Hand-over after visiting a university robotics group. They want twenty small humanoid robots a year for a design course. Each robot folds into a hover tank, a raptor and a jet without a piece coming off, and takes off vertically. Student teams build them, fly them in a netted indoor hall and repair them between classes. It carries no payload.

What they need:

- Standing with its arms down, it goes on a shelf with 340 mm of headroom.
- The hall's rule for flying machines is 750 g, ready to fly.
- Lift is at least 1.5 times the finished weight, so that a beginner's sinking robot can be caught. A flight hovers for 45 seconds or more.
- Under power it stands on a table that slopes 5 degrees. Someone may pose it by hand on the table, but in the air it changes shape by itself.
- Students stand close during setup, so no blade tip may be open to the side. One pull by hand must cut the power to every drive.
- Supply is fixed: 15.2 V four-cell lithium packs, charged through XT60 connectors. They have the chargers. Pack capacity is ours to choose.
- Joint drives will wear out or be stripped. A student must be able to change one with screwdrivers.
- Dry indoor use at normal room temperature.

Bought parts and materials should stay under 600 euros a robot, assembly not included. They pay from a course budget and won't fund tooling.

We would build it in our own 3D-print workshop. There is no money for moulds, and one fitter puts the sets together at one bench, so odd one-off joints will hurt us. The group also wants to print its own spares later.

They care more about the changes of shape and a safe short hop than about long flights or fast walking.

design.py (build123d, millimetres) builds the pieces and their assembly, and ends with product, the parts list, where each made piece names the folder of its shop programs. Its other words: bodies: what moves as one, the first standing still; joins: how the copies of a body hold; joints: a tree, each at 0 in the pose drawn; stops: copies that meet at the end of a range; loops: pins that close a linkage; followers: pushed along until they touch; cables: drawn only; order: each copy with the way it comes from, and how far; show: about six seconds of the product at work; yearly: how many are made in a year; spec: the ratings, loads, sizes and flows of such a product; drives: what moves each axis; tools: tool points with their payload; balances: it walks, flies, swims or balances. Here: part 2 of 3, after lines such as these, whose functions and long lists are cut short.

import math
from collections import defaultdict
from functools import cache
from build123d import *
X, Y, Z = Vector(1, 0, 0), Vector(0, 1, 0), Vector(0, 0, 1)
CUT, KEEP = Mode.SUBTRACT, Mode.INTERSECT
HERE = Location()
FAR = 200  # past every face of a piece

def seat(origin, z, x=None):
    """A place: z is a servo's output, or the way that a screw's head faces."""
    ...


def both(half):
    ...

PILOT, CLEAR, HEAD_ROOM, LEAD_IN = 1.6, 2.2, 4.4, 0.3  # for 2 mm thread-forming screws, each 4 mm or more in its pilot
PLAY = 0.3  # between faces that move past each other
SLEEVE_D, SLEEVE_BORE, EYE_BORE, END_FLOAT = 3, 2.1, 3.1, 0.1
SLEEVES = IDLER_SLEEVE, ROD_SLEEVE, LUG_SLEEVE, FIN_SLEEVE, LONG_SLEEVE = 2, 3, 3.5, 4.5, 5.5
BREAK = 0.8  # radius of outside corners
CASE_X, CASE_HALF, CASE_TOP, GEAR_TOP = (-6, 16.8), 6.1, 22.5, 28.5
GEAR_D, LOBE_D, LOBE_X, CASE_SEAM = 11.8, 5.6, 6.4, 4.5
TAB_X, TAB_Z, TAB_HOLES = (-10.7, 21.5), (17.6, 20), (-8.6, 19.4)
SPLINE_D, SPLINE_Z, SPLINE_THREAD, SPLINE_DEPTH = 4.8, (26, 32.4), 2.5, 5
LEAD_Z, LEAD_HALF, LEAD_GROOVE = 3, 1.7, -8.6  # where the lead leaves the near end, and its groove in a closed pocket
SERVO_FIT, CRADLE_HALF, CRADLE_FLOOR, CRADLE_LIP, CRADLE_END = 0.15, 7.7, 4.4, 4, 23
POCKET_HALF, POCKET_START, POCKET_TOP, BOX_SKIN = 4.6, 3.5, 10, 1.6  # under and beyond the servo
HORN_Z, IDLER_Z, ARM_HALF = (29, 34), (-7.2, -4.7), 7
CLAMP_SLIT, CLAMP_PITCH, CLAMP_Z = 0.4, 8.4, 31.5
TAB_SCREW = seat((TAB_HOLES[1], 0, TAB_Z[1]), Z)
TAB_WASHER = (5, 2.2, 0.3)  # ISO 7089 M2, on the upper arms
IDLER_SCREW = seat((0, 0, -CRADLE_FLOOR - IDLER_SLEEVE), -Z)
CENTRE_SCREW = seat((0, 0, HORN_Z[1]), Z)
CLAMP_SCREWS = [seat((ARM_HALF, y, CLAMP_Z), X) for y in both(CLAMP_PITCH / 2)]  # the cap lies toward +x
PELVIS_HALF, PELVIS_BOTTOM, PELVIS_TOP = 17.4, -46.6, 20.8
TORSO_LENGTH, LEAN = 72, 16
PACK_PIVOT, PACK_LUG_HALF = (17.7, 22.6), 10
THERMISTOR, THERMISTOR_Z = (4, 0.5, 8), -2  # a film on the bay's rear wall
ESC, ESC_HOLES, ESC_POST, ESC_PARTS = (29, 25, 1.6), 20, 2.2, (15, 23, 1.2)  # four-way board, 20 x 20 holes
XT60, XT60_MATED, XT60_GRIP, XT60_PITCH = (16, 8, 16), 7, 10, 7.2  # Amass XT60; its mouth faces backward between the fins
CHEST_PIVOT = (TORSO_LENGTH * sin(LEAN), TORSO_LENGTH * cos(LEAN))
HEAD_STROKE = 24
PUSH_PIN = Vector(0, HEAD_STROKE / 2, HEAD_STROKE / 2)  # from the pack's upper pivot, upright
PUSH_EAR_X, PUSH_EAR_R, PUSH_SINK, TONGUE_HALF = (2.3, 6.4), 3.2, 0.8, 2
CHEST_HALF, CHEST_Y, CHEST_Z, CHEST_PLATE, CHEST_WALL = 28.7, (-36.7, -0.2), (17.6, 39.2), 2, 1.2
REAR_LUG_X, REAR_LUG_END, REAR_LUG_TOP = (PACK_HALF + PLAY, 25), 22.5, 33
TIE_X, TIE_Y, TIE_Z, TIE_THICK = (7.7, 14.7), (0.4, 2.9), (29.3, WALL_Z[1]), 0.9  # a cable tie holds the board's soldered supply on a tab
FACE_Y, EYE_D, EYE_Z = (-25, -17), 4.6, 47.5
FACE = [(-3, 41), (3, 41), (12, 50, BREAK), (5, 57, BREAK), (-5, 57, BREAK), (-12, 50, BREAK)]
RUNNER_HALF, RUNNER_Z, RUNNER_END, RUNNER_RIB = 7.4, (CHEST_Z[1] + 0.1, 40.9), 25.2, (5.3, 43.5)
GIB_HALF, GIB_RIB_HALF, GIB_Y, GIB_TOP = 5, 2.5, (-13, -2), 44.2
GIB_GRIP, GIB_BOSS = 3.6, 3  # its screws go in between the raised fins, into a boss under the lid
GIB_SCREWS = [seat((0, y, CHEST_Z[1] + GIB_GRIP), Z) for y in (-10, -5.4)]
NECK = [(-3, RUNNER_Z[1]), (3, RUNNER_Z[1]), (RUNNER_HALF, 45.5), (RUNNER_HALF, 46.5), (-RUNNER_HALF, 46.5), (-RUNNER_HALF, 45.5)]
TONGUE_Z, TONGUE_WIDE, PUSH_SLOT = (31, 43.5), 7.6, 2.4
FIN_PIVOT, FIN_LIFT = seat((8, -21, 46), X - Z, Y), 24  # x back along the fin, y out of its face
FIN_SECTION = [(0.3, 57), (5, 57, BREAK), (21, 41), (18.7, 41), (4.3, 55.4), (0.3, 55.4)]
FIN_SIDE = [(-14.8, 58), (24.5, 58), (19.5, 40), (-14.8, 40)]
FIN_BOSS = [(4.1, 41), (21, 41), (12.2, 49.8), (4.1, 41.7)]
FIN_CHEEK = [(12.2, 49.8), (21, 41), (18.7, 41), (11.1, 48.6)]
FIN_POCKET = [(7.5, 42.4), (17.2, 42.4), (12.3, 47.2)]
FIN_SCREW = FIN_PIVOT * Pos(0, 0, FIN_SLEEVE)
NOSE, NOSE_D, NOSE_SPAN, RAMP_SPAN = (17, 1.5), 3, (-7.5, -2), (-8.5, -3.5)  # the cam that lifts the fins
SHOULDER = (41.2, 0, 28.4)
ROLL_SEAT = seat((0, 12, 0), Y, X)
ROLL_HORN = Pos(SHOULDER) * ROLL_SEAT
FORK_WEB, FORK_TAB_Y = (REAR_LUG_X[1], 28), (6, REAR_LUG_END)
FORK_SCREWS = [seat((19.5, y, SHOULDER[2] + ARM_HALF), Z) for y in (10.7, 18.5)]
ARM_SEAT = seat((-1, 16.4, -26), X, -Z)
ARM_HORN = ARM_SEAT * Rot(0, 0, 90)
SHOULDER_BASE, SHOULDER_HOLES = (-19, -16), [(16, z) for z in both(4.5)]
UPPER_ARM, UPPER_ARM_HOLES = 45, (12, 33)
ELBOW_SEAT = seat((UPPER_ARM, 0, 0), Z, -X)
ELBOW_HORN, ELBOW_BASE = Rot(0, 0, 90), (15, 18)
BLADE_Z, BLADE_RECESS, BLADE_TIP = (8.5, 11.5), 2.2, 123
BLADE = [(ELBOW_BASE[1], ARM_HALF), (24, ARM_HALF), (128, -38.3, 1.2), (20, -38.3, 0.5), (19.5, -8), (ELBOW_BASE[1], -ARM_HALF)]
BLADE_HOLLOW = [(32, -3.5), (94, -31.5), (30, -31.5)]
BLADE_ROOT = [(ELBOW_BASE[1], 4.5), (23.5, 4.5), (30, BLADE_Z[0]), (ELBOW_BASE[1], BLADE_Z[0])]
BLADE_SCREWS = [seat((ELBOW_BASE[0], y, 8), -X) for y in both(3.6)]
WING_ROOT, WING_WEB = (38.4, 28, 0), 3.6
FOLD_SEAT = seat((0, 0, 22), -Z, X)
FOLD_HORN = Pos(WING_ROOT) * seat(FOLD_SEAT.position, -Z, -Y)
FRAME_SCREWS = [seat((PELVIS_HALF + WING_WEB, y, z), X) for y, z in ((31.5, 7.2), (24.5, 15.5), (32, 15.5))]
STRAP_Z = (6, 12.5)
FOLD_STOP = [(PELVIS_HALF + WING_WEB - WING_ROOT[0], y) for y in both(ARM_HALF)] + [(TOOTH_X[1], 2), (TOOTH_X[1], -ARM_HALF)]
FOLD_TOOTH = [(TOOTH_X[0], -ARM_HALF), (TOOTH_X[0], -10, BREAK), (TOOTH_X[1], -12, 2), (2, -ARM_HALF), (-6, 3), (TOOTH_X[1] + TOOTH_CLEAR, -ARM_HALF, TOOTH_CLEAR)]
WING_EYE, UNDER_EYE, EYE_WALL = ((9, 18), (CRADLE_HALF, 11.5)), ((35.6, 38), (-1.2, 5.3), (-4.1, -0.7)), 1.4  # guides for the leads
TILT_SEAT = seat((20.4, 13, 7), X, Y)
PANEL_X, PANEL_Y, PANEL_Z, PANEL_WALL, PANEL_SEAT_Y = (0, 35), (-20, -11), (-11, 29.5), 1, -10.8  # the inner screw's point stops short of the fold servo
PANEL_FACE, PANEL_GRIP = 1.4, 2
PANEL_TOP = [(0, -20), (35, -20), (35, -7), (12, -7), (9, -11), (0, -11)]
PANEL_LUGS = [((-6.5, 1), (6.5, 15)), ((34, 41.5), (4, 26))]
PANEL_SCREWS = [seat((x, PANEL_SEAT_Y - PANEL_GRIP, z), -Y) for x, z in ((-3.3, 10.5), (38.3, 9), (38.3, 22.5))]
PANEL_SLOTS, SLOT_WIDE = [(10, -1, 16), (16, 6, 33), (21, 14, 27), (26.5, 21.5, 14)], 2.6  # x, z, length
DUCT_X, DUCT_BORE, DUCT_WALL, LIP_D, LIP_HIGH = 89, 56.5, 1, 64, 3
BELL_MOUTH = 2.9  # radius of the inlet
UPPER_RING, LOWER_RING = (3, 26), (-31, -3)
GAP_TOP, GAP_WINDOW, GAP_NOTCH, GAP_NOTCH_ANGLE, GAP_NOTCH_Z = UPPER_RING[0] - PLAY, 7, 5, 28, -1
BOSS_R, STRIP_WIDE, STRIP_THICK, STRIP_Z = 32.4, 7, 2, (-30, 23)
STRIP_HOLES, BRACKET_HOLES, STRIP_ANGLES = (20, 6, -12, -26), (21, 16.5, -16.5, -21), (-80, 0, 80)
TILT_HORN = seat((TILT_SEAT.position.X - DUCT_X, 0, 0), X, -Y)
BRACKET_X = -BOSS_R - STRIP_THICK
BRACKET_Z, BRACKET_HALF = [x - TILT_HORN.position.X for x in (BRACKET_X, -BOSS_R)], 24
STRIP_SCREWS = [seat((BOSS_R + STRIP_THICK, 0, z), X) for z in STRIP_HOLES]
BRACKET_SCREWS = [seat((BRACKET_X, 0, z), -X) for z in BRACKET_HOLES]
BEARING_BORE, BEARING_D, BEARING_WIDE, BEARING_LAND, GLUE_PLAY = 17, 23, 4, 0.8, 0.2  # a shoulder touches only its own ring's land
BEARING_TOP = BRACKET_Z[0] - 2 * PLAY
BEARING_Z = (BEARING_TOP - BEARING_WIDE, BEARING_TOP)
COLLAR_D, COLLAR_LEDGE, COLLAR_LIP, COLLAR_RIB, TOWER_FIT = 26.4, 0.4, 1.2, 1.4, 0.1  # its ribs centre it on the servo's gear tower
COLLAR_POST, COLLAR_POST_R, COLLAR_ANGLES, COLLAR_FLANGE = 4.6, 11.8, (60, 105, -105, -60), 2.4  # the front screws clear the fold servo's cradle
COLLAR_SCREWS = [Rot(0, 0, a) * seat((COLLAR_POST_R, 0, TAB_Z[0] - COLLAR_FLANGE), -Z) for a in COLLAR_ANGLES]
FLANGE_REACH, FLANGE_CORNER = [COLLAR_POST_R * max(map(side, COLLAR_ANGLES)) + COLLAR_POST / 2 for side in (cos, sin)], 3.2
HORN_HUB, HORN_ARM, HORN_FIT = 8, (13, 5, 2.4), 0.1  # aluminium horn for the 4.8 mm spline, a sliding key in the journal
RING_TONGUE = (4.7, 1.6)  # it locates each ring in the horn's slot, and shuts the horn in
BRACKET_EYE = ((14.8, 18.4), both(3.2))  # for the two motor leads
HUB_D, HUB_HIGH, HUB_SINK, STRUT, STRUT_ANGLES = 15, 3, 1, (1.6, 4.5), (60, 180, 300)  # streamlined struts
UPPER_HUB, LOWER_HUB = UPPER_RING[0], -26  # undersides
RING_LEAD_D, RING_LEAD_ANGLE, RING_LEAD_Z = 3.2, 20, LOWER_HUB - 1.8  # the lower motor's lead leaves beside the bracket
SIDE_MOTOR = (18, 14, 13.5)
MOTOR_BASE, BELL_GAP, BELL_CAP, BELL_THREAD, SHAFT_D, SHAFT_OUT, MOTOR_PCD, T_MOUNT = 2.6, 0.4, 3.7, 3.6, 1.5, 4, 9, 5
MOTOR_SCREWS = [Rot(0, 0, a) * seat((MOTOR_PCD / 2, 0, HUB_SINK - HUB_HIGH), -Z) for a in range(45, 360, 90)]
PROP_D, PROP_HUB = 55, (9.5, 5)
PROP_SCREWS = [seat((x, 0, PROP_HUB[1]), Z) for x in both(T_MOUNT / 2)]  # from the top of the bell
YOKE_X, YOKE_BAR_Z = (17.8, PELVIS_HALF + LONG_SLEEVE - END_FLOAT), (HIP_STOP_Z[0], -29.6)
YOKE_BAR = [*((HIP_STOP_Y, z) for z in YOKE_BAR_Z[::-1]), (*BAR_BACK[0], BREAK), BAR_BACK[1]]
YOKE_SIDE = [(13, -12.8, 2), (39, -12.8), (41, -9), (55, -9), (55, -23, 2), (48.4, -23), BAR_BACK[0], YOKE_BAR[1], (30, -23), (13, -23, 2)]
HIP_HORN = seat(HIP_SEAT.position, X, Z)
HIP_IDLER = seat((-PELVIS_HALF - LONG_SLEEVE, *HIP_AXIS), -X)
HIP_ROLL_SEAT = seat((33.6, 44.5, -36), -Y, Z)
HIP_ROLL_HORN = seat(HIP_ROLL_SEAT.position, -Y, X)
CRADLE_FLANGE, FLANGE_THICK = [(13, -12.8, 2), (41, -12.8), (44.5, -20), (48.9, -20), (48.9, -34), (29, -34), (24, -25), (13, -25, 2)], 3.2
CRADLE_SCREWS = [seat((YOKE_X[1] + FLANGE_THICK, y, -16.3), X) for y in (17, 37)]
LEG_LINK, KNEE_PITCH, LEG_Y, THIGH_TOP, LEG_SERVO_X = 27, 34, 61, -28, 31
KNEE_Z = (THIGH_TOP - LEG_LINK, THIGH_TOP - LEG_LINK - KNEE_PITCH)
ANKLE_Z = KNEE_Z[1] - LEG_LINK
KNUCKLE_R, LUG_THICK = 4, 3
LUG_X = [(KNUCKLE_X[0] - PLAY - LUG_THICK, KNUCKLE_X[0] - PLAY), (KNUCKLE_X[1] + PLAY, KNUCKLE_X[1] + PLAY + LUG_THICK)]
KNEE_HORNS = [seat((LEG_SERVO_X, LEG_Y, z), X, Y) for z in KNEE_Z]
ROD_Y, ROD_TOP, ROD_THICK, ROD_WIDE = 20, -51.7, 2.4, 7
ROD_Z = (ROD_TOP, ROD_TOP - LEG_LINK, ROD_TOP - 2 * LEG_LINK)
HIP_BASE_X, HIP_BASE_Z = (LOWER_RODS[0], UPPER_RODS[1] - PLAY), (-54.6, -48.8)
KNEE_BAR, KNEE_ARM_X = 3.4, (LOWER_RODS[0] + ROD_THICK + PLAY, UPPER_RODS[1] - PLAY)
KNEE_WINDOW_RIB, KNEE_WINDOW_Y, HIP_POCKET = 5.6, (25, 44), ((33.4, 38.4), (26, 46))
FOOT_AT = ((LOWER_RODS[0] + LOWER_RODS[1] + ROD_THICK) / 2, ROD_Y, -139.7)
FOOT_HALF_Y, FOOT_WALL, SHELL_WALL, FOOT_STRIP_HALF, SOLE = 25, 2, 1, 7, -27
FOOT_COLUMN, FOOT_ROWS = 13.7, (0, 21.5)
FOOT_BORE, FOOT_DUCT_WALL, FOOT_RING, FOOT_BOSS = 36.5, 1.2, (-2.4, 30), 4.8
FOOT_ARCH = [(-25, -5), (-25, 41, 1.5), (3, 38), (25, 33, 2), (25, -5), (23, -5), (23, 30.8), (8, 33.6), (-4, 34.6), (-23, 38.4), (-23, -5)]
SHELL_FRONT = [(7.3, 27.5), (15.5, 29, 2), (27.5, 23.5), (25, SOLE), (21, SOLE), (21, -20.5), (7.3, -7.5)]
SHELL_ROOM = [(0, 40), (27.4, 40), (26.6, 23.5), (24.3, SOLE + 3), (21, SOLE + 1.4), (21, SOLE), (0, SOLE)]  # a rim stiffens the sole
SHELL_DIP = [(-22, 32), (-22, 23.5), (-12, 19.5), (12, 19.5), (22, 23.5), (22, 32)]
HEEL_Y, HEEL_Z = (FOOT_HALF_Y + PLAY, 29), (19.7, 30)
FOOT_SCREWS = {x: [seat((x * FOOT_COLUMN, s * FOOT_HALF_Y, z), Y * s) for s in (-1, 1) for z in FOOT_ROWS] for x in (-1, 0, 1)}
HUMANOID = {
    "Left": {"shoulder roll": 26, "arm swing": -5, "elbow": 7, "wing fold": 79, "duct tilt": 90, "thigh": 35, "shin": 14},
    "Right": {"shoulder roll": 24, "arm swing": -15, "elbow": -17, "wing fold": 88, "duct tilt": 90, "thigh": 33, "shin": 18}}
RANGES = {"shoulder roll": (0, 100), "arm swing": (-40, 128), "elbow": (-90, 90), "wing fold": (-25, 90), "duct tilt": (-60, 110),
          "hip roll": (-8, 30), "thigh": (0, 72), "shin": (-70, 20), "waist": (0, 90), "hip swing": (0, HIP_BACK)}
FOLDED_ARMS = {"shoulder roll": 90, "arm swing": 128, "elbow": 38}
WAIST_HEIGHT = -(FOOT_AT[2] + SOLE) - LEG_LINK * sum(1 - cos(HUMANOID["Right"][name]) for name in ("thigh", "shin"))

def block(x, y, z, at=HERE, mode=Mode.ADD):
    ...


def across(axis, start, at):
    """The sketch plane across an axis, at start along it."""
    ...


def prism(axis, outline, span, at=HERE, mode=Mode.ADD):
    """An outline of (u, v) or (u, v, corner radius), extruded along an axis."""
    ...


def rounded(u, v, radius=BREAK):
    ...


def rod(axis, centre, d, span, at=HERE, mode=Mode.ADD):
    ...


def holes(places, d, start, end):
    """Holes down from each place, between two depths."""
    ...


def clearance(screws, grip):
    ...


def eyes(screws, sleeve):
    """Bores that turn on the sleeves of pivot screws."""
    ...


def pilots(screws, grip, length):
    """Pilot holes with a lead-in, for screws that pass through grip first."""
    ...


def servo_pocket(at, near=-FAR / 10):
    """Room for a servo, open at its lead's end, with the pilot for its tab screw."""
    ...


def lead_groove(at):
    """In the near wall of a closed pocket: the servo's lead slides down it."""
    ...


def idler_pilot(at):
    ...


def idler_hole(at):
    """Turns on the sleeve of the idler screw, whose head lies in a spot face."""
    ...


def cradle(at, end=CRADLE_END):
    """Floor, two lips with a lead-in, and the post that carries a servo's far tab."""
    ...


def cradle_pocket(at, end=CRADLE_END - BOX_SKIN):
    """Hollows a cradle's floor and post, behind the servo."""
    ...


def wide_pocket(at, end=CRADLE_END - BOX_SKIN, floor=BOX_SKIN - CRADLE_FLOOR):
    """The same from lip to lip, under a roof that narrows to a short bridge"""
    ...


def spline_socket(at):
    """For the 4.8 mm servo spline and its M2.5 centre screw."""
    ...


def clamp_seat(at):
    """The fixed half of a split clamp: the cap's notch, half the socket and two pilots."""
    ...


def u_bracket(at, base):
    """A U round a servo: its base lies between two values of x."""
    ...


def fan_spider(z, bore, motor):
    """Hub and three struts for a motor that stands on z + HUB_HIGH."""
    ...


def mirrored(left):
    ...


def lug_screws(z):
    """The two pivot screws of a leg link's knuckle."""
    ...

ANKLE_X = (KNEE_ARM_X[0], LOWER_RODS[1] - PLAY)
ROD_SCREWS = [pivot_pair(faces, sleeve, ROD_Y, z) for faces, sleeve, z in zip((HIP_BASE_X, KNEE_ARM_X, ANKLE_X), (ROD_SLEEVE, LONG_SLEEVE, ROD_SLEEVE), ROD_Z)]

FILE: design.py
# ======== Head

@cache
def make_head():
    tongue_y = PACK_PIVOT[0] + PUSH_PIN.Y
    with BuildPart() as piece:
        prism("y", FACE, FACE_Y)
        block(both(3), FACE_Y, (RUNNER_Z[0], FACE[0][1]))
        prism("z", [(-3, FACE_Y[1]), (3, FACE_Y[1]), (RUNNER_HALF, -14), (RUNNER_HALF, RUNNER_END), (-RUNNER_HALF, RUNNER_END), (-RUNNER_HALF, -14)], RUNNER_Z)
        for s in (1, -1):
            prism("x", [(-14, RUNNER_Z[1]), (-14, NECK[3][1]), (-11, NECK[3][1]), (-7, RUNNER_RIB[1]), (RUNNER_END, RUNNER_RIB[1]), (RUNNER_END, RUNNER_Z[1])], (s * RUNNER_RIB[0], s * RUNNER_HALF))
        prism("y", NECK, (FACE_Y[1], GIB_Y[0]))
        block(both(GIB_RIB_HALF + PLAY), (GIB_Y[0], GIB_Y[1] + HEAD_STROKE), RUNNER_Z, mode=CUT)
        block(both(RUNNER_HALF), (GIB_Y[1] + HEAD_STROKE + PLAY, RUNNER_END), (RUNNER_Z[1], RUNNER_RIB[1]))
        block(both(TONGUE_HALF), (RUNNER_END, tongue_y), (RUNNER_Z[0], TONGUE_Z[1]))
        prism("x", rounded((tongue_y - TONGUE_WIDE / 2, tongue_y + TONGUE_WIDE / 2), TONGUE_Z, 1.2), both(TONGUE_HALF))
        # the slot is open below, so that the head lifts off the pack's pin
        prism("x", rounded((tongue_y - PUSH_SLOT / 2, tongue_y + PUSH_SLOT / 2), (0, PACK_PIVOT[1] + PUSH_PIN.length + 1.5), 1), both(TONGUE_HALF), mode=CUT)
        rod("y", (0, EYE_Z), EYE_D, (FACE_Y[0], GIB_Y[0]), mode=CUT)
        pilots([FIN_SCREW, seat((-FIN_SCREW.position.X, FIN_SCREW.position.Y, FIN_SCREW.position.Z), -X - Z)], FIN_SLEEVE, 10)
    return piece.part


@cache
def make_head_gib():
    nose = FIN_PIVOT * Pos(*NOSE)
    inner, outer = ((nose * Pos(0, 0, t)).position for t in NOSE_SPAN)
    with BuildPart() as piece:
        block((0, GIB_RIB_HALF), GIB_Y, (CHEST_Z[1], GIB_TOP))
        block((0, GIB_HALF), GIB_Y, (RUNNER_Z[1] + PLAY, GIB_TOP))
        prism("y", [(0, GIB_TOP), (GIB_HALF, GIB_TOP), (outer.X, outer.Z), (inner.X, inner.Z), (0, inner.Z)], (inner.Y - 1.2, inner.Y + 1.2))
        rod("z", (0, 0), NOSE_D, NOSE_SPAN, nose)
        mirror(about=Plane.YZ)
        clearance(GIB_SCREWS, GIB_GRIP)
        holes(GIB_SCREWS, HEAD_ROOM - 0.2, -FAR / 10, 0)
    return piece.part


@cache
def make_left_fin():
    # the ramp touches the gib's nose both when the fin is raised and when it is shut
    raised = Vector(*NOSE).rotate(Axis.Z, -FIN_LIFT)
    shut = Vector(NOSE[0] + HEAD_STROKE, NOSE[1])
    along = (shut - raised).normalized()
    lift = along.rotate(Axis.Z, 90) * (NOSE_D / 2 + 0.03)
    low, high = raised + lift - along * 1.5, shut + lift + along * 1.5
    with BuildPart() as piece:
        prism("y", FIN_SECTION, both(FAR))
        prism("x", FIN_SIDE, both(FAR), mode=KEEP)
        prism("y", FIN_BOSS, FACE_Y)
        prism("y", FIN_CHEEK, (FACE_Y[1], FIN_SIDE[0][0]))
        prism("z", [(low.X, low.Y), (high.X, high.Y), (high.X, 4.5), (low.X - 4, 4.5)], RAMP_SPAN, FIN_PIVOT)
        block((FIN_SECTION[0][0], FIN_BOSS[1][0] - 0.7), both(FAR), both(FAR), mode=KEEP)  # clear of the other fin, and a blunt lower edge
        prism("y", FIN_POCKET, (FACE_Y[0], FACE_Y[0] + 1), mode=CUT)
        holes([FIN_SCREW], HEAD_ROOM - 0.2, -10, END_FLOAT)
        eyes([FIN_SCREW], FIN_SLEEVE)
    return piece.part


# ======== Arm

@cache
def make_clamp_cap():
    with BuildPart() as piece:
        prism("z", [(CLAMP_SLIT / 2, -ARM_HALF), (ARM_HALF, -ARM_HALF, BREAK), (ARM_HALF, ARM_HALF, BREAK), (CLAMP_SLIT / 2, ARM_HALF)], HORN_Z)
        spline_socket(HERE)
        clearance(CLAMP_SCREWS, ARM_HALF)
    return piece.part


@cache
def make_left_shoulder_fork():
    with BuildPart() as piece:
        u_bracket(ROLL_HORN, [x - SHOULDER[0] for x in FORK_WEB])
        clamp_seat(ROLL_HORN)
        prism("z", rounded((REAR_LUG_X[0] + 0.5, FORK_WEB[1] - 1), FORK_TAB_Y), (REAR_LUG_TOP, SHOULDER[2] + ARM_HALF))
        clearance(FORK_SCREWS, 3)
        rod("x", PACK_PIVOT, HEAD_ROOM, FORK_WEB, mode=CUT)  # way in for the pack's pivot screw
    return piece.part


@cache
def make_left_shoulder_link():
    with BuildPart() as piece:
        u_bracket(ARM_SEAT, SHOULDER_BASE)
        cradle(ROLL_SEAT)
        block((-4, CASE_X[1]), (CASE_HALF + SERVO_FIT, CRADLE_HALF), (0, 11), ROLL_SEAT)
        wide_pocket(ROLL_SEAT)
        clamp_seat(ARM_HORN)
        # the base's front edge makes way for the folded arm
        prism("z", [(SHOULDER_BASE[1], -ARM_HALF), (SHOULDER_BASE[1], 1.5 - ARM_HALF), (SHOULDER_BASE[1] - 1.5, -ARM_HALF)], (IDLER_Z[1], HORN_Z[0]), ARM_SEAT, CUT)
        holes([ROLL_SEAT * seat((x, y, -CRADLE_FLOOR), -Z) for x, y in SHOULDER_HOLES], CLEAR, 0, CRADLE_FLOOR)
    return piece.part


@cache
def make_upper_arm():
    with BuildPart() as piece:
        cradle(HERE)
        cradle(ELBOW_SEAT)
        for at in (HERE, ELBOW_SEAT):
            wide_pocket(at, CRADLE_END)
        holes([seat((x, 0, -CRADLE_FLOOR), -Z) for x in UPPER_ARM_HOLES], PILOT, 0, CRADLE_FLOOR)
    return piece.part


@cache
def make_left_elbow_bracket():
    with BuildPart() as piece:
        u_bracket(HERE, ELBOW_BASE)
        clamp_seat(ELBOW_HORN)
        clearance(BLADE_SCREWS, 3)
    return piece.part


@cache
def make_left_blade():
    with BuildPart() as piece:
        prism("y", BLADE_ROOT, (-ARM_HALF, ARM_HALF - 0.5))
        prism("z", BLADE, both(FAR), mode=KEEP)
        prism("z", BLADE, BLADE_Z)
        prism("z", BLADE_HOLLOW, (BLADE_Z[0], BLADE_Z[0] + BLADE_RECESS), mode=CUT)
        pilots(BLADE_SCREWS, ELBOW_BASE[1] - ELBOW_BASE[0], 8)
    return piece.part


# ======== Wing and side duct

@cache
def make_left_wing_frame():
    with BuildPart() as piece:
        u_bracket(Pos(WING_ROOT) * FOLD_SEAT, (PELVIS_HALF - WING_ROOT[0], PELVIS_HALF + WING_WEB - WING_ROOT[0]))
        prism("z", FOLD_STOP, (FOLD_SEAT.position.Z, FOLD_SEAT.position.Z - IDLER_Z[1]), Pos(WING_ROOT))
        clamp_seat(FOLD_HORN)
        clearance(FRAME_SCREWS, WING_WEB)
    return piece.part

@cache
def make_left_wing_body():
    half, (lug_x, lug_z) = CRADLE_HALF, PANEL_LUGS[1]
    with BuildPart() as piece:
        prism("z", rounded((LEAD_GROOVE - EYE_WALL, CRADLE_END), both(half), 2), STRAP_Z)
        block((PANEL_LUGS[0][0][0], -0.3), (PANEL_SEAT_Y, 0), STRAP_Z)
        block((CASE_X[0] - SERVO_FIT, CASE_X[1]), both(CASE_HALF + SERVO_FIT), STRAP_Z, mode=CUT)
        # box round the tilt servo, and the arm that carries the panel's outer edge
        block((-half, CASE_X[1] + 1.6), both(half), (-BOX_SKIN, TAB_Z[0]), TILT_SEAT)
        block((LEAD_GROOVE - BOX_SKIN, -half), both(LEAD_HALF + BOX_SKIN), (BOX_SKIN, TAB_Z[0]), TILT_SEAT)
        block((CASE_X[1], CRADLE_END), both(half), (8, TAB_Z[0]), TILT_SEAT)
        # flanges above and below the box carry the bearing's collar
        prism("z", rounded(*map(both, FLANGE_REACH), FLANGE_CORNER), (TAB_Z[0] - COLLAR_FLANGE, TAB_Z[0]), TILT_SEAT)
        block((CRADLE_END - 1, 32.5), (-6, 6), (5, 10))
        prism("z", [(28, PANEL_SEAT_Y), (lug_x[1], PANEL_SEAT_Y), (lug_x[1], -4.5), (PANEL_X[1] + PLAY, -4.5), (32.5, 1), (28, 1)], (5, 12))
        block((PANEL_X[1] + PLAY, lug_x[1]), (PANEL_SEAT_Y, -4.5), (5, lug_z[1]))
        block((CASE_X[0] - SERVO_FIT, TAB_X[1] + 0.3), both(CASE_HALF + SERVO_FIT), (TAB_Z[0], FAR), FOLD_SEAT, CUT)
        block((0, CASE_X[1] + SERVO_FIT), both(CASE_HALF + SERVO_FIT), (0, TAB_Z[0]), FOLD_SEAT, CUT)
        prism("z", [(-half, -half, half - 0.2), (CRADLE_END, -half), (CRADLE_END, half), (-half, half, half - 0.2)], (-CRADLE_FLOOR, 0), FOLD_SEAT)
        block((-4, CRADLE_END), both(half), (0, CRADLE_LIP), FOLD_SEAT)
        block((CASE_X[1], CRADLE_END), both(half), (0, TAB_Z[0]), FOLD_SEAT)
        servo_pocket(FOLD_SEAT, CASE_X[0] - SERVO_FIT)
        idler_pilot(FOLD_SEAT)
        cradle_pocket(FOLD_SEAT, CASE_X[1])
        servo_pocket(TILT_SEAT, CASE_X[0] - SERVO_FIT)
        lead_groove(FOLD_SEAT)
        lead_groove(TILT_SEAT)
        block((LEAD_GROOVE, CASE_X[0]), (0, half), (LEAD_Z - LEAD_HALF, LEAD_Z + LEAD_HALF), TILT_SEAT, CUT)  # the tilt servo's lead
        floor_z = (FOLD_SEAT.position.Z, FOLD_SEAT.position.Z + CRADLE_FLOOR)
        prism("z", FOLD_TOOTH, floor_z, Rot(0, 0, -RANGES["wing fold"][0]))
        (x, y), eye_z = WING_EYE, (floor_z[1] - 2.4, floor_z[1])
        prism("z", rounded((x[0] - EYE_WALL, x[1] + EYE_WALL), (y[0] - 1, y[1] + EYE_WALL)), eye_z)
        block(x, y, eye_z, mode=CUT)
        x, y, z = UNDER_EYE
        prism("x", rounded((y[0] - EYE_WALL + 0.2, y[1] + EYE_WALL), (z[0] - EYE_WALL, z[1] + 1)), x)
        block(x, y, z, mode=CUT)
        pilots(PANEL_SCREWS, PANEL_GRIP, 6)
        clearance([TILT_SEAT * p for p in COLLAR_SCREWS], COLLAR_FLANGE)
    return piece.part


@cache
def make_left_wing_panel():
    with BuildPart() as piece:
        block(PANEL_X, PANEL_Y, PANEL_Z)
        block((PANEL_X[0] + PANEL_WALL, PANEL_X[1] - PANEL_WALL), (PANEL_Y[0] + PANEL_FACE, 0), PANEL_Z, mode=CUT)
        prism("z", PANEL_TOP, (PANEL_Z[1] - PANEL_WALL, PANEL_Z[1]))
        for x, z in PANEL_LUGS:
            prism("y", rounded(x, z), (PANEL_SEAT_Y - PANEL_GRIP, PANEL_SEAT_Y))
        (x, z), seat_y = PANEL_LUGS[0], PANEL_SEAT_Y - PANEL_GRIP
        for rib in ((z[0], z[0] + 1.2), (z[1] - 1.2, z[1])):
            prism("z", [(x[0] + BREAK, seat_y), (0, PANEL_Y[0]), (0, seat_y)], rib)
        with BuildSketch(across("y", PANEL_Y[0] + PANEL_FACE, HERE)):
            for x, z, length in PANEL_SLOTS:
                with Locations((x, z)):
                    SlotOverall(length, SLOT_WIDE, rotation=-45)
        extrude(amount=PANEL_FACE, mode=CUT)
        clearance(PANEL_SCREWS, PANEL_GRIP)
    return piece.part


@cache
def make_tilt_collar():
    (floor, top), foot = BEARING_Z, CASE_TOP + PLAY
    bore, tower = (BEARING_D + GLUE_PLAY) / 2, GEAR_D / 2 + TOWER_FIT
    ledge = bore - COLLAR_LEDGE
    with BuildPart() as piece:
        rod("z", (0, 0), COLLAR_D, (floor - COLLAR_LIP, top))
        rod("z", (0, 0), 2 * (ledge - COLLAR_LEDGE), (floor - COLLAR_LIP, top), mode=CUT)
        for angle in COLLAR_ANGLES:
            rod("z", (COLLAR_POST_R, 0), COLLAR_POST, (TAB_Z[0], top), Rot(0, 0, angle))
            block((0, COLLAR_POST_R), both(COLLAR_RIB / 2), (foot, floor), Rot(0, 0, angle))
        # the bearing's seat and its shoulder, and a funnel down to the servo's gear tower
        with BuildSketch(Plane.XZ):
            Polygon((0, foot), (tower + LEAD_IN, foot), (tower, foot + LEAD_IN), (tower, floor - ledge + tower), (ledge, floor),
                    (bore, floor), (bore, top - LEAD_IN), (bore + LEAD_IN, top), (0, top), align=None)
        revolve(axis=Axis.Z, mode=CUT)
        pilots(COLLAR_SCREWS, COLLAR_FLANGE, 8)
    return piece.part


@cache
def make_duct_bracket():
    (x, y), (long, wide, thick) = BRACKET_EYE, HORN_ARM
    with BuildPart() as piece:
        rod("z", (0, 0), BEARING_BORE - GLUE_PLAY, BEARING_Z)
        chamfer(piece.edges().sort_by(Axis.Z)[0], LEAD_IN)
        rod("z", (0, 0), BEARING_BORE + 2 * BEARING_LAND, (BEARING_TOP, BRACKET_Z[1]))
        prism("z", rounded(both(ARM_HALF), both(BRACKET_HALF), 2), BRACKET_Z)
        prism("z", rounded((0, x[1] + EYE_WALL), (y[0] - EYE_WALL, y[1] + EYE_WALL)), BRACKET_Z)
        block(x, y, BRACKET_Z, mode=CUT)
        # the horn's slot lies along the thrust, so that only torque passes; its floor keeps the duct captive
        prism("z", rounded(both((wide + HORN_FIT) / 2), both(long / 2 + PLAY), PLAY), (HORN_Z[1] - thick - PLAY, BRACKET_Z[1]), mode=CUT)
        rod("z", (0, 0), HORN_HUB + 2 * PLAY, (BEARING_Z[0], BRACKET_Z[1]), mode=CUT)
        clearance([TILT_HORN.inverse() * p for p in BRACKET_SCREWS], STRIP_THICK)
    return piece.part


def duct_ring(span, hub, lip):
    inner, outer = DUCT_BORE / 2, DUCT_BORE / 2 + DUCT_WALL
    own = lambda screws: [p for p in screws if span[0] < p.position.Z < span[1]]
    with BuildPart() as piece:
        with BuildSketch(Plane.XZ) as section:
            if lip:
                Polygon((inner, span[0]), (outer, span[0]), (outer, span[1] - LIP_HIGH - 2), (LIP_D / 2, span[1] - LIP_HIGH), (LIP_D / 2, span[1]), (inner, span[1]), align=None)
                fillet(section.vertices().sort_by_distance((inner, span[1], 0))[0], BELL_MOUTH)
                fillet(section.vertices().sort_by_distance((LIP_D / 2, span[1], 0))[0], BREAK)
            else:
                Polygon((inner, span[0]), (outer, span[0]), (outer, GAP_TOP), (inner, GAP_TOP), align=None)
        revolve(axis=Axis.Z)
        for angle in (*STRIP_ANGLES, 180):
            block((inner + 0.5, BOSS_R), both(STRIP_WIDE / 2), (span[0], min(span[1], STRIP_Z[1])), Rot(0, 0, angle))
        # the ribs are hollow between their screws, under the strips
        for angle in STRIP_ANGLES:
            low, high = sorted(p.position.Z for p in own(STRIP_SCREWS))
            block((outer, BOSS_R), both(STRIP_WIDE / 2 - DUCT_WALL), (low + 2.4, high - 2.4), Rot(0, 0, angle), CUT)
        # and so is the fourth, under the bracket, from the gap to its first screw
        edge, first = min(span, key=abs), min((p.position.Z for p in own(BRACKET_SCREWS)), key=abs)
        tongue = (edge, edge + math.copysign(RING_TONGUE[1], edge))
        block((-BOSS_R, -outer), both(STRIP_WIDE / 2 - DUCT_WALL), (tongue[1], first - math.copysign(2.4, first)), mode=CUT)
        block((BRACKET_X, -BOSS_R), both(RING_TONGUE[0] / 2), tongue)
        fan_spider(hub, DUCT_BORE, SIDE_MOTOR)
        if not lip:
            # the windows lie under the bracket and the outer strip
            block(both(outer + 1), both(GAP_WINDOW / 2), (span[1], UPPER_RING[0]), mode=CUT)
            for s in (1, -1):  # on the right the ring is turned, not mirrored
                block((inner - 1, outer + 1), both(GAP_NOTCH / 2), (GAP_NOTCH_Z, UPPER_RING[0]), Rot(0, 0, 180 + s * GAP_NOTCH_ANGLE), CUT)
                rod("x", (0, RING_LEAD_Z), RING_LEAD_D, (inner - 1, outer + 1), Rot(0, 0, 180 + s * RING_LEAD_ANGLE), CUT)
        pilots([Rot(0, 0, a) * p for a in STRIP_ANGLES for p in own(STRIP_SCREWS)], STRIP_THICK, 6)
        pilots(own(BRACKET_SCREWS), STRIP_THICK, 6)
    return piece.part


@cache
def make_upper_duct_ring():
    return duct_ring(UPPER_RING, UPPER_HUB, True)


@cache
def make_lower_duct_ring():
    return duct_ring(LOWER_RING, LOWER_HUB, False)


@cache
def make_duct_strip():
    with BuildPart() as piece:
        prism("x", rounded(both(STRIP_WIDE / 2), STRIP_Z), (BOSS_R, BOSS_R + STRIP_THICK))
        clearance(STRIP_SCREWS, STRIP_THICK)
    return piece.part


# ======== Leg

@cache
def make_hip_yoke():
    with BuildPart() as piece:
        prism("x", YOKE_SIDE, YOKE_X)
        prism("x", YOKE_BAR, (0, YOKE_X[0]))
        pilots(CRADLE_SCREWS, FLANGE_THICK, 8)
        mirror(about=Plane.YZ)
        clamp_seat(HIP_HORN)
        eyes([HIP_IDLER], LONG_SLEEVE)
    return piece.part


@cache
def make_left_roll_cradle():
    with BuildPart() as piece:
        prism("x", CRADLE_FLANGE, (YOKE_X[1], YOKE_X[1] + FLANGE_THICK))
        cradle(HIP_ROLL_SEAT, end=TAB_X[1])
        block((CASE_X[1] + SERVO_FIT, FAR), both(CRADLE_HALF), (-CRADLE_FLOOR, 11.4), HIP_ROLL_SEAT, CUT)
        for s in (1, -1):
            block((CASE_X[1] - 2, CASE_X[1] + SERVO_FIT), (s * (CASE_HALF + SERVO_FIT), s * CRADLE_HALF), (-CRADLE_FLOOR, TAB_Z[0]), HIP_ROLL_SEAT)
        cradle_pocket(HIP_ROLL_SEAT, CASE_X[1] - 2)
        clearance(CRADLE_SCREWS, FLANGE_THICK)
    return piece.part


@cache
def make_left_hip_block():
    x, y, z = HIP_ROLL_SEAT.position
    front, rear = (y - HORN_Z[1], y - HORN_Z[0]), (y - IDLER_Z[1], y - IDLER_Z[0])
    lug_z = (THIGH_TOP - KNUCKLE_R, THIGH_TOP + KNUCKLE_R)
    with BuildPart() as piece:
        prism("y", rounded((x - ARM_HALF, x + ARM_HALF), (HIP_BASE_Z[0], z + ARM_HALF)), front)
        prism("z", [(HIP_BASE_X[0], front[0]), (x + ARM_HALF, front[0]), (HIP_BASE_X[1], ROD_Y - 4), (HIP_BASE_X[1], ROD_Y + 4), (x + ARM_HALF, 33), (x + ARM_HALF, rear[1]), (HIP_BASE_X[0], rear[1])], HIP_BASE_Z)
        prism("y", [(HIP_BASE_X[0], HIP_BASE_Z[0]), (x + ARM_HALF, HIP_BASE_Z[0]), (x + ARM_HALF, z - 2), (LUG_X[1][0], lug_z[0]), (LUG_X[1][1], lug_z[0]), (LUG_X[1][1], lug_z[1]),
                    (LUG_X[0][0], lug_z[1]), (LUG_X[0][0], z), (HIP_BASE_X[0], HIP_BASE_Z[1])], rear)
        for span in LUG_X:
            prism("x", [(rear[0], lug_z[0]), (LEG_Y + KNUCKLE_R, lug_z[0], 3.5), (LEG_Y + KNUCKLE_R, lug_z[1], 3.5), (rear[0], lug_z[1])], span)
        clamp_seat(HIP_ROLL_HORN)
        idler_hole(HIP_ROLL_SEAT)
        block(*HIP_POCKET, (HIP_BASE_Z[0] + BOX_SKIN, HIP_BASE_Z[1]), mode=CUT)
        eyes(lug_screws(THIGH_TOP), LUG_SLEEVE)
        pilots(ROD_SCREWS[0], ROD_SLEEVE, 8)
    return piece.part


@cache
def make_leg_link():
    with BuildPart() as piece:
        cradle(HERE, end=CRADLE_END - 1)
        prism("z", [(CRADLE_END - 1, -CRADLE_HALF), (LEG_LINK + KNUCKLE_R, -2.6, 2), (LEG_LINK + KNUCKLE_R, 2.6, 2), (CRADLE_END - 1, CRADLE_HALF)], (-CRADLE_FLOOR, TAB_Z[0]))
        cradle_pocket(HERE, LEG_LINK - 2.5)
        wide_pocket(HERE)
        pilots([seat((LEG_LINK, 0, -CRADLE_FLOOR), -Z), seat((LEG_LINK, 0, TAB_Z[0]), Z)], 0, 5)
    return piece.part


@cache
def make_left_knee_block():
    middle = sum(KNEE_Z) / 2
    outline = lambda radius: rounded((LEG_Y - ARM_HALF, LEG_Y + ARM_HALF), (KNEE_Z[1] - ARM_HALF, KNEE_Z[0] + ARM_HALF), radius)
    with BuildPart() as piece:
        prism("x", outline(2), [LEG_SERVO_X + z for z in HORN_Z])
        prism("x", outline(5), [LEG_SERVO_X + z for z in IDLER_Z])
        block((LEG_SERVO_X + IDLER_Z[1], LEG_SERVO_X + HORN_Z[0]), (LEG_Y - ARM_HALF, LEG_Y + ARM_HALF), (middle - KNEE_BAR / 2, middle + KNEE_BAR / 2))
        prism("x", [(LEG_Y - ARM_HALF, middle + KNEE_BAR / 2), (ROD_Y, ROD_Z[1] + 2), (ROD_Y, ROD_Z[1] - 2), (LEG_Y - ARM_HALF, middle - KNEE_BAR / 2)], KNEE_ARM_X)
        rod("x", (ROD_Y, ROD_Z[1]), 6, KNEE_ARM_X)
        for horn in KNEE_HORNS:
            clamp_seat(horn)
            idler_hole(horn)
        prism("z", rounded((KNEE_ARM_X[0] + KNEE_WINDOW_RIB, KNEE_ARM_X[1] - KNEE_WINDOW_RIB), KNEE_WINDOW_Y, 2), both(FAR), mode=CUT)
        pilots(ROD_SCREWS[1], LONG_SLEEVE, 10)
    return piece.part


@cache
def make_leg_rod():
    with BuildPart() as piece:
        with BuildSketch():
            with Locations((LEG_LINK / 2, 0)):
                SlotCenterToCenter(LEG_LINK, ROD_WIDE)
            with Locations((0, 0), (LEG_LINK, 0)):
                Circle(EYE_BORE / 2, mode=CUT)
        extrude(amount=ROD_THICK)
    return piece.part


@cache
def make_left_foot_frame():
    leg = Pos(FOOT_AT).inverse()
    with BuildPart() as piece:
        prism("x", FOOT_ARCH, both(FOOT_STRIP_HALF))
        rod("x", (ROD_Y, ROD_Z[2]), ROD_WIDE, ANKLE_X, leg)
        heel_x = (LUG_X[0][0] - FOOT_AT[0], LUG_X[1][1] - FOOT_AT[0])
        block(heel_x, HEEL_Y, (FOOT_ROWS[1] + 3, HEEL_Z[1]))
        block(both(FOOT_STRIP_HALF), (FOOT_HALF_Y - 1, HEEL_Y[1]), (FOOT_ROWS[1] + 3, HEEL_Z[1]))
        y, z = LEG_Y - FOOT_AT[1], ANKLE_Z - FOOT_AT[2]
        for span in LUG_X:
            prism("x", [(HEEL_Y[0], HEEL_Z[1]), (HEEL_Y[1], HEEL_Z[1]), (HEEL_Y[1] + 2.5, z + 2), (y + KNUCKLE_R, z + 4.2, 3), (y + KNUCKLE_R, z - KNUCKLE_R, 3), (HEEL_Y[1] + 3, HEEL_Z[0]), (HEEL_Y[0], FOOT_ROWS[1] + 3)], [x - FOOT_AT[0] for x in span])
        eyes([leg * p for p in lug_screws(ANKLE_Z)], LUG_SLEEVE)
        pilots([leg * p for p in ROD_SCREWS[2]], ROD_SLEEVE, 8)
        clearance(FOOT_SCREWS[0], FOOT_WALL)
    return piece.part


@cache
def make_foot_duct():
    with BuildPart() as piece:
        rod("z", (0, 0), FOOT_BORE + 2 * FOOT_DUCT_WALL, FOOT_RING)
        for column, screws in FOOT_SCREWS.items():
            for at in screws:
                block(both(FOOT_BOSS / 2), both(FOOT_BOSS / 2), (9 - FOOT_HALF_Y, -(SHELL_WALL if column else FOOT_WALL)), at)
        rod("z", (0, 0), FOOT_BORE, FOOT_RING, mode=CUT)
        pilots(FOOT_SCREWS[0], FOOT_WALL, 6.1)
        pilots(FOOT_SCREWS[1] + FOOT_SCREWS[-1], SHELL_WALL, 6)
    return piece.part


@cache
def make_foot_shell():
    with BuildPart() as piece:
        prism("y", SHELL_FRONT, both(FOOT_HALF_Y))
        prism("y", SHELL_ROOM, both(FOOT_HALF_Y - SHELL_WALL), mode=CUT)
        prism("x", SHELL_DIP, (20, FAR), mode=CUT)
        clearance(FOOT_SCREWS[1], SHELL_WALL)
    return piece.part


# ======== Right-hand pieces

def make_right_fin():
    return mirrored(make_left_fin())


def make_right_shoulder_fork():
    return mirrored(make_left_shoulder_fork())


def make_right_shoulder_link():
    return mirrored(make_left_shoulder_link())


def make_right_elbow_bracket():
    return mirrored(make_left_elbow_bracket())


def make_right_blade():
    return mirrored(make_left_blade())


def make_right_wing_frame():
    return mirrored(make_left_wing_frame())


def make_right_wing_body():
    return mirrored(make_left_wing_body())


def make_right_wing_panel():
    return mirrored(make_left_wing_panel())


def make_right_roll_cradle():
    return mirrored(make_left_roll_cradle())


def make_right_hip_block():
    return mirrored(make_left_hip_block())


def make_right_knee_block():
    return mirrored(make_left_knee_block())


def make_right_foot_frame():
    return mirrored(make_left_foot_frame())


# ======== Bought parts

@cache
def make_servo_case():
    with BuildPart() as piece:
        prism("z", rounded(CASE_X, both(CASE_HALF)), (0, CASE_TOP))
        block(both(FAR), both(FAR), (CASE_SEAM, CASE_SEAM + 0.3), mode=CUT)
        block((CASE_X[0] + 0.3, CASE_X[1] - 0.3), both(CASE_HALF - 0.3), (CASE_SEAM, CASE_SEAM + 0.3))
        prism("z", rounded(TAB_X, both(CASE_HALF)), TAB_Z)
        rod("z", (0, 0), GEAR_D, (CASE_TOP, GEAR_TOP))
        rod("z", (LOBE_X, 0), LOBE_D, (CASE_TOP, GEAR_TOP - 1))
        rod("z", (0, 0), SPLINE_D + 0.06, SPLINE_Z, mode=CUT)
        for x in TAB_HOLES:
            rod("z", (x, 0), CLEAR, TAB_Z, mode=CUT)
    return piece.part


@cache
def make_servo_output():
    with BuildPart() as piece:
        rod("z", (0, 0), SPLINE_D, SPLINE_Z)
        rod("z", (0, 0), SPLINE_THREAD, (SPLINE_Z[1] - SPLINE_DEPTH, SPLINE_Z[1]), mode=CUT)
    return piece.part


def make_motor_stator(motor):
    bell, stator, high = motor
    with BuildPart() as piece:
        rod("z", (0, 0), bell - 0.6, (0, MOTOR_BASE))
        rod("z", (0, 0), stator, (MOTOR_BASE + 0.6, high - BELL_CAP))
        rod("z", (0, 0), 5, (MOTOR_BASE, high - BELL_CAP))
        rod("z", (0, 0), SHAFT_D + 0.04, (0.5, high), mode=CUT)
        holes([p * Pos(0, 0, HUB_SINK - HUB_HIGH) for p in MOTOR_SCREWS], 2, 0, MOTOR_BASE)
    return piece.part


def make_motor_rotor(motor):
    bell, stator, high = motor
    with BuildPart() as piece:
        rod("z", (0, 0), bell, (MOTOR_BASE + BELL_GAP, high))
        chamfer(piece.edges().sort_by(Axis.Z)[-1], 1)
        rod("z", (0, 0), stator + BELL_GAP, (MOTOR_BASE, high - BELL_CAP + 0.1), mode=CUT)
        rod("z", (0, 0), SHAFT_D, (0.6, high + SHAFT_OUT))
        holes([p * Pos(0, 0, high - PROP_HUB[1]) for p in PROP_SCREWS], 2, 0, BELL_THREAD)
    return piece.part


def make_tilt_horn():
    long, wide, thick = HORN_ARM
    with BuildPart() as piece:
        block(both(wide / 2), both(long / 2), (HORN_Z[1] - thick, HORN_Z[1]))
        rod("z", (0, 0), HORN_HUB, HORN_Z)
        spline_socket(HERE)
    return piece.part


def make_bearing_inner_ring():
    with BuildPart() as piece:
        rod("z", (0, 0), BEARING_BORE + 2 * BEARING_LAND, BEARING_Z)
        rod("z", (0, 0), BEARING_BORE, BEARING_Z, mode=CUT)
    return piece.part


def make_bearing_outer_ring():
    """With the balls and both shields"""
    with BuildPart() as piece:
        rod("z", (0, 0), BEARING_D, BEARING_Z)
        for z in BEARING_Z:
            rod("z", (0, 0), BEARING_D - 2 * BEARING_LAND, (z - PLAY, z + PLAY), mode=CUT)
        rod("z", (0, 0), BEARING_BORE + 2 * BEARING_LAND + 0.04, BEARING_Z, mode=CUT)
    return piece.part


def make_ring(outside, bore, long):
    """A sleeve or an insert, under z = 0."""
    with BuildPart() as piece:
        rod("z", (0, 0), outside, (-long, 0))
        rod("z", (0, 0), bore, (-long, 0), mode=CUT)
    return piece.part


def make_washer():
    with BuildPart() as piece:
        rod("z", (0, 0), TAB_WASHER[0], (0, TAB_WASHER[2]))
        rod("z", (0, 0), TAB_WASHER[1], (0, TAB_WASHER[2]), mode=CUT)
    return piece.part


def make_propeller(d, twist, blades, hand):
    hub, middle = PROP_HUB, PROP_HUB[1] / 2
    with BuildPart() as blade:
        for radius, chord, pitch in zip((hub[0] / 2 - 1.2, d * 0.3, d / 2 - 0.3), (4.4, d * 0.15, d * 0.13), twist):
            with BuildSketch(Plane.YZ.offset(radius)):
                with Locations((0, middle)):
                    Rectangle(chord, 0.7, rotation=hand * pitch)
        loft()
    with BuildPart() as piece:
        rod("z", (0, 0), hub[0], (0, hub[1]))
        with PolarLocations(0, blades):
            add(blade.part)
        rod("z", (0, 0), SHAFT_D + 0.04, (0, FAR), mode=CUT)
        clearance(PROP_SCREWS, hub[1])
    return piece.part


def make_screw(d, length, head, high, pointed=False):
    """A pan head with its recess; a thread-forming screw is pointed."""
    tip = (0.2, 0.8 * d) if pointed else (d * 0.38, d * 0.12)
    with BuildPart() as piece:
        with BuildSketch(Plane.XZ) as section:
            Polygon((0, -length), (tip[0], -length), (d / 2, tip[1] - length), (d / 2, 0), (head / 2, 0), (head / 2, high), (0, high), align=None)
            fillet(section.vertices().sort_by_distance((head / 2, high, 0))[0], high / 2)
        revolve(axis=Axis.Z)
        for angle in (0, 90):
            block(both(d * 0.5), both(d * 0.12), (high * 0.4, high), Rot(0, 0, angle), CUT)
    return piece.part


def make_cap_screw(length):
    """ISO 4762 M2."""
    with BuildPart() as piece:
        rod("z", (0, 0), 3.8, (0, 2))
        rod("z", (0, 0), 2, (-length, 0))
        with BuildSketch(Plane.XY.offset(2)):
            RegularPolygon(0.75, 6, major_radius=False)
        extrude(amount=-1.1, mode=CUT)
    return piece.part


def make_slab(size):
    with BuildPart() as piece:
        Box(*size)
        fillet(piece.edges().filter_by(Axis.Z), min(1.5, size[0] / 10))
    return piece.part


def make_speed_controllers():
    with BuildPart() as piece:
        prism("z", rounded(both(ESC[0] / 2), both(ESC[1] / 2), 2), (0, ESC[2]))
        block(both(ESC_PARTS[0] / 2), both(ESC_PARTS[1] / 2), (-ESC_PARTS[2], ESC[2] + ESC_PARTS[2]))
        with GridLocations(ESC_HOLES, ESC_HOLES, 2, 2):
            Cylinder(CLEAR / 2, FAR, mode=CUT)
    return piece.part


def xt60_outline(inset=0):
    """Keyed by two bevels."""
    x, y, bevel = XT60[0] / 2 - inset, XT60[1] / 2 - inset, 2.4 - inset / 2
    return [(-x, -y), (x - bevel, -y), (x, bevel - y), (x, y - bevel), (x - bevel, y), (-x, y)]


def make_battery_socket():
    with BuildPart() as piece:
        prism("z", xt60_outline(), (-XT60[2], 0))
        prism("z", xt60_outline(0.8), (-XT60_MATED, 0), mode=CUT)
    return piece.part


def make_battery_plug():
    with BuildPart() as piece:
        prism("z", xt60_outline(0.8), (-XT60_MATED, 0))
        prism("z", xt60_outline(), (0, XT60_GRIP))
    return piece.part


def make_cable_tie():
    """Its lock is left out"""
    with BuildPart() as piece:
        prism("y", rounded(*((low - TIE_THICK, high + TIE_THICK) for low, high in (TIE_X, TIE_Z)), TIE_THICK), TIE_Y)
        block(TIE_X, TIE_Y, TIE_Z, mode=CUT)
    return piece.part


def make_thermistor():
    with BuildPart() as piece:
        Box(*THERMISTOR)
    return piece.part


# ======== Putting it together

places, bodies = defaultdict(list), defaultdict(list)
joins, joints, stops, loops, drives, followers, tools, cables = [], [], [], [], [], [], [], []
SERVOS = {"Servo": dict(rated=0.11, peak=0.22, speed=600), "Strong servo": dict(rated=0.17, peak=0.34, speed=750)}
MOTORS = {"Motor": (SIDE_MOTOR, dict(rated=0.022, peak=0.034, speed=297000))}  # 1.9 mN m an ampere: 12.5 and 19 A; 49,500 rpm under load


def listed(vector):
    return [round(v, 4) for v in vector]


def from_drawn(angles):
    """Angles for both sides, as moves from the drawn pose."""
    return {f"{side.lower()} {name}": round(angle - pose.get(name, 0), 1) for side, pose in HUMANOID.items() for name, angle in angles.items()}


WINGS_OUT = from_drawn({"shoulder roll": 80, "wing fold": 0})  # the arms make way for the wings

class Link:
    """A moving body. Its frame is given for the left side; a right-hand link is its mirror image."""

    def __init__(self, name, frame, side="Left"):
        self.name, self.frame, self.side = name, frame, side

    def on(self, side):
        return Link(self.name, self.frame, side)

    def child(self, name, at):
        return Link(f"{self.side.lower()} {name}", self.frame * at, self.side)

    def flip(self, v):
        return Vector(-v.X, v.Y, v.Z) if self.side == "Right" else v

    def point(self, local):
        return self.flip((self.frame * Pos(local)).position)

    def way(self, at=HERE, axis="z"):
        return self.flip(getattr(Plane(self.frame * at), axis + "_dir"))

    def add(self, piece, at=HERE, handed=False):
        """Places a copy and returns its name."""
        turned = -1 if handed and self.side == "Right" else 1
        piece = f"{self.side} {piece}" if handed else piece
        places[piece].append(Plane(origin=self.point(at.position), x_dir=self.way(at, "x") * turned, z_dir=self.way(at)).location)
        bodies[self.name].append(f"{piece}-{len(places[piece])}")
        return bodies[self.name][-1]

    def screws(self, piece, seats):
        """Places screws, and returns a step for each way that they go in."""
        sets = defaultdict(list)
        for at in seats:
            sets[tuple(listed(self.way(at)))].append(self.add(piece, at))
        return [put(names, way, 16) for way, names in sets.items()]

    def pivots(self, length, sleeve, seats):
        """Places sleeves, and the screws that clamp them."""
        return [*self.screws(f"Sleeve 3x{sleeve}", seats), *self.screws(f"Screw 2x{length}", seats)]

    def hinge(self, name, moves, at, kind=None, sense=1, after=None):
        """A hinge about z of a place; positive values have the same meaning on both sides."""
        axis = self.way(at) * sense * (-1 if self.side == "Right" else 1)
        joints.append(dict(name=name, type="hinge", on=self.name, moves=moves.name, at=listed(self.point(at.position)), axis=listed(axis)))
        if kind:
            joints[-1]["range"] = [round(v - HUMANOID[self.side].get(kind, 0), 1) for v in RANGES[kind]]
        if after:
            joints[-1]["after"] = after

    def loop(self, other, local):
        loops.append(dict(between=[self.name, other.name], at=listed(self.point(local)), axis=[1, 0, 0]))


PELVIS = Link("pelvis", Pos(0, 0, WAIST_HEIGHT))
CHEST = Link("chest", PELVIS.frame * Pos(0, *CHEST_PIVOT))
PACK = Link("pack", PELVIS.frame * Pos(0, *PACK_PIVOT) * Rot(-LEAN, 0, 0))


def put(names, way=None, travel=60):
    step = {"put": [names] if isinstance(names, str) else names}
    return step if way is None else {**step, "from": listed(way), "travel": travel}


def group(name, steps):
    return {"group": name, "steps": steps}


def hook(name, *moves):
    """A way in by several straight moves, listed from the piece's place outward."""
    return {"put": [name], "path": [listed(move) for move in moves]}


def servo(name, holder, at, driven, horn, kind="Servo", washer=False):
    """A servo in its cradle. Returns its output and the steps that fit it."""
    pair, tab = [holder.add(f"{kind} case", at), driven.add(f"{kind} output", horn)], at * TAB_SCREW
    drives.append(dict(joint=name, by=pair, **SERVOS[kind]))
    under = holder.screws("Washer", [tab]) if washer else []
    return pair[1], [put(pair, holder.way(at), 40), *under, *holder.screws("Screw 2x8", [tab * Pos(0, 0, TAB_WASHER[2] * washer)])]


def clamp(link, horn, plate, output):
    """The steps that close a split clamp on a servo's spline."""
    cap = link.add("Clamp cap", horn)
    joins.extend([[plate, output, "clamp"], [cap, output, "clamp"]])  # closing the slit sinks the spline's teeth into the print; they are drawn smooth
    return [put(cap, link.way(horn, "x"), 12), *link.screws("Screw 2x12", [horn * p for p in CLAMP_SCREWS]), *link.screws("Spline screw", [horn * CENTRE_SCREW])]


def idler(link, at):
    return link.pivots(6, IDLER_SLEEVE, [at * IDLER_SCREW])


def fan(name, link, hub, propeller, kind="Motor"):
    """A motor on its spider, with its propeller."""
    at, (size, drive) = Pos(0, 0, hub + HUB_HIGH), MOTORS[kind]
    rotor, up, bell = link.child(name, at), link.way(), Pos(0, 0, size[2])
    link.hinge(rotor.name, rotor, at)
    pair, blades = [link.add(f"{kind} stator", at), rotor.add(f"{kind} rotor")], rotor.add(propeller, bell)
    drives.append(dict(joint=rotor.name, by=pair, **drive))
    return [put(pair, up, 30), *link.screws("Motor screw", [at * p for p in MOTOR_SCREWS]), put(blades, up, 20), *rotor.screws("Propeller screw", [bell * p for p in PROP_SCREWS])]


def build_arm(chest):
    side, pose = chest.side.lower(), HUMANOID[chest.side]
    shoulder = chest.child("shoulder", Pos(SHOULDER) * Rot(0, -pose["shoulder roll"], 0))
    arm = shoulder.child("upper arm", ARM_SEAT * Rot(0, 0, -pose["arm swing"]))
    forearm = arm.child("forearm", Pos(UPPER_ARM, 0, 0) * Rot(0, 0, pose["elbow"]))
    chest.hinge(f"{side} shoulder roll", shoulder, ROLL_HORN, "shoulder roll", -1, after=from_drawn({"arm swing": 70, "elbow": 0}))
    shoulder.hinge(f"{side} arm swing", arm, ARM_SEAT, "arm swing", -1, after={name: angle for name, angle in from_drawn(FOLDED_ARMS).items() if "swing" not in name})
    arm.hinge(f"{side} elbow", forearm, ELBOW_SEAT, "elbow")
    fork, link, frame = f"{chest.side} shoulder fork-1", shoulder.add("shoulder link", handed=True), arm.add("Upper arm")
    bracket, blade = forearm.add("elbow bracket", handed=True), forearm.add("blade", handed=True)
    tools.append(dict(on=blade, at=listed(forearm.point((BLADE_TIP, BLADE[2][1], BLADE_Z[1]))), payload_kg=0))
    roll, roll_steps = servo(f"{side} shoulder roll", shoulder, ROLL_SEAT, chest, ROLL_HORN)
    swing, swing_steps = servo(f"{side} arm swing", arm, HERE, shoulder, ARM_HORN, washer=True)
    elbow, elbow_steps = servo(f"{side} elbow", arm, ELBOW_SEAT, forearm, ELBOW_HORN, washer=True)
    arm_leads(chest, shoulder, arm)
    return [
        group(f"{side} forearm", [put(bracket), put(blade, forearm.way(axis="x"), 20), *forearm.screws("Screw 2x8", BLADE_SCREWS)]),
        group(f"{side} shoulder", [put(link), *roll_steps]),
        group(f"{side} arm", [
            put(frame), *swing_steps, *elbow_steps,
            hook(f"@{side} forearm", forearm.way(axis="y") * -3, forearm.way(axis="x") * 30), *clamp(forearm, ELBOW_HORN, bracket, elbow), *idler(arm, ELBOW_SEAT),
            hook(f"@{side} shoulder", shoulder.way(axis="y") * -3, shoulder.way() * 30), *clamp(shoulder, ARM_HORN, link, swing), *idler(arm, HERE)]),
        put(f"@{side} arm", chest.way(axis="x"), 80), *clamp(chest, ROLL_HORN, fork, roll), *idler(shoulder, ROLL_SEAT)]


def build_wing(pelvis):
    side, pose = pelvis.side.lower(), HUMANOID[pelvis.side]
    wing = pelvis.child("wing", Pos(WING_ROOT) * Rot(0, 0, pose["wing fold"]))
    duct = wing.child("duct", Pos(DUCT_X, TILT_SEAT.position.Y, TILT_SEAT.position.Z) * Rot(pose["duct tilt"], 0, 0))
    pelvis.hinge(f"{side} wing fold", wing, Pos(WING_ROOT), "wing fold", after={name: angle for name, angle in WINGS_OUT.items() if name != f"{side} wing fold"})
    wing.hinge(f"{side} duct tilt", duct, TILT_SEAT, "duct tilt", after=WINGS_OUT)
    frame, body, panel = pelvis.add("wing frame", handed=True), wing.add("wing body", handed=True), wing.add("wing panel", handed=True)
    bracket, horn = duct.add("Duct bracket", TILT_HORN), duct.add("Tilt horn", TILT_HORN)
    collar, bearing = wing.add("Tilt collar", TILT_SEAT), [wing.add("Tilt bearing outer ring", TILT_SEAT), duct.add("Tilt bearing inner ring", TILT_HORN)]
    joins.extend([[bearing[0], collar, "glue"], [bearing[1], bracket, "glue"]])  # each ring is bedded in epoxy against its shoulder
    upper, lower = duct.add("Upper duct ring"), duct.add("Lower duct ring")
    fold, fold_steps = servo(f"{side} wing fold", wing, FOLD_SEAT, pelvis, FOLD_HORN, "Strong servo")
    _, tilt_steps = servo(f"{side} duct tilt", wing, TILT_SEAT, duct, TILT_HORN, "Strong servo")
    stops.append(dict(joint=f"{side} wing fold", at=RANGES["wing fold"][0] - pose["wing fold"], between=[body, frame]))
    hands = ("CW", "CCW") if side == "left" else ("CCW", "CW")

    def strip(angle):
        at = Rot(0, 0, angle)
        return [put(duct.add("Duct strip", at), duct.way(at, "x"), 10), *duct.screws("Screw 2x6", [at * p for p in STRIP_SCREWS])]

    wing_leads(pelvis, wing, duct)
    return [
        group(f"{side} upper fan", [put(upper), *fan("upper fan", duct, UPPER_HUB, f"Propeller {hands[0]}")]),
        group(f"{side} lower fan", [put(lower), *fan("lower fan", duct, LOWER_HUB, f"Propeller {hands[1]}")]),
        group(f"{side} duct", [
            put(bracket), put(horn, duct.way(axis="x"), 10),
            put(f"@{side} upper fan", duct.way(axis="x"), 20), put(f"@{side} lower fan", duct.way(axis="x"), 20),
            *duct.screws("Screw 2x6", BRACKET_SCREWS), *strip(STRIP_ANGLES[0]), *strip(STRIP_ANGLES[2]),
            put(bearing, -duct.way(axis="x"), 10), put(collar, -duct.way(axis="x"), 10)]),
        group(f"{side} wing", [
            put(body), *tilt_steps, put(f"@{side} duct", wing.way(axis="x"), 20), *wing.screws("Screw 2x8", [TILT_SEAT * p for p in COLLAR_SCREWS]),
            *duct.screws("Spline screw", [TILT_HORN * CENTRE_SCREW]), *strip(STRIP_ANGLES[1]),
            *fold_steps, put(panel, -wing.way(axis="y"), 20), *wing.screws("Screw 2x6", PANEL_SCREWS)]),
        put(frame, pelvis.way(axis="x"), 20), *pelvis.screws("Screw 2x8", FRAME_SCREWS),
        hook(f"@{side} wing", Y * -3, pelvis.way(axis="x") * 80), *clamp(pelvis, FOLD_HORN, frame, fold), *idler(wing, FOLD_SEAT)]
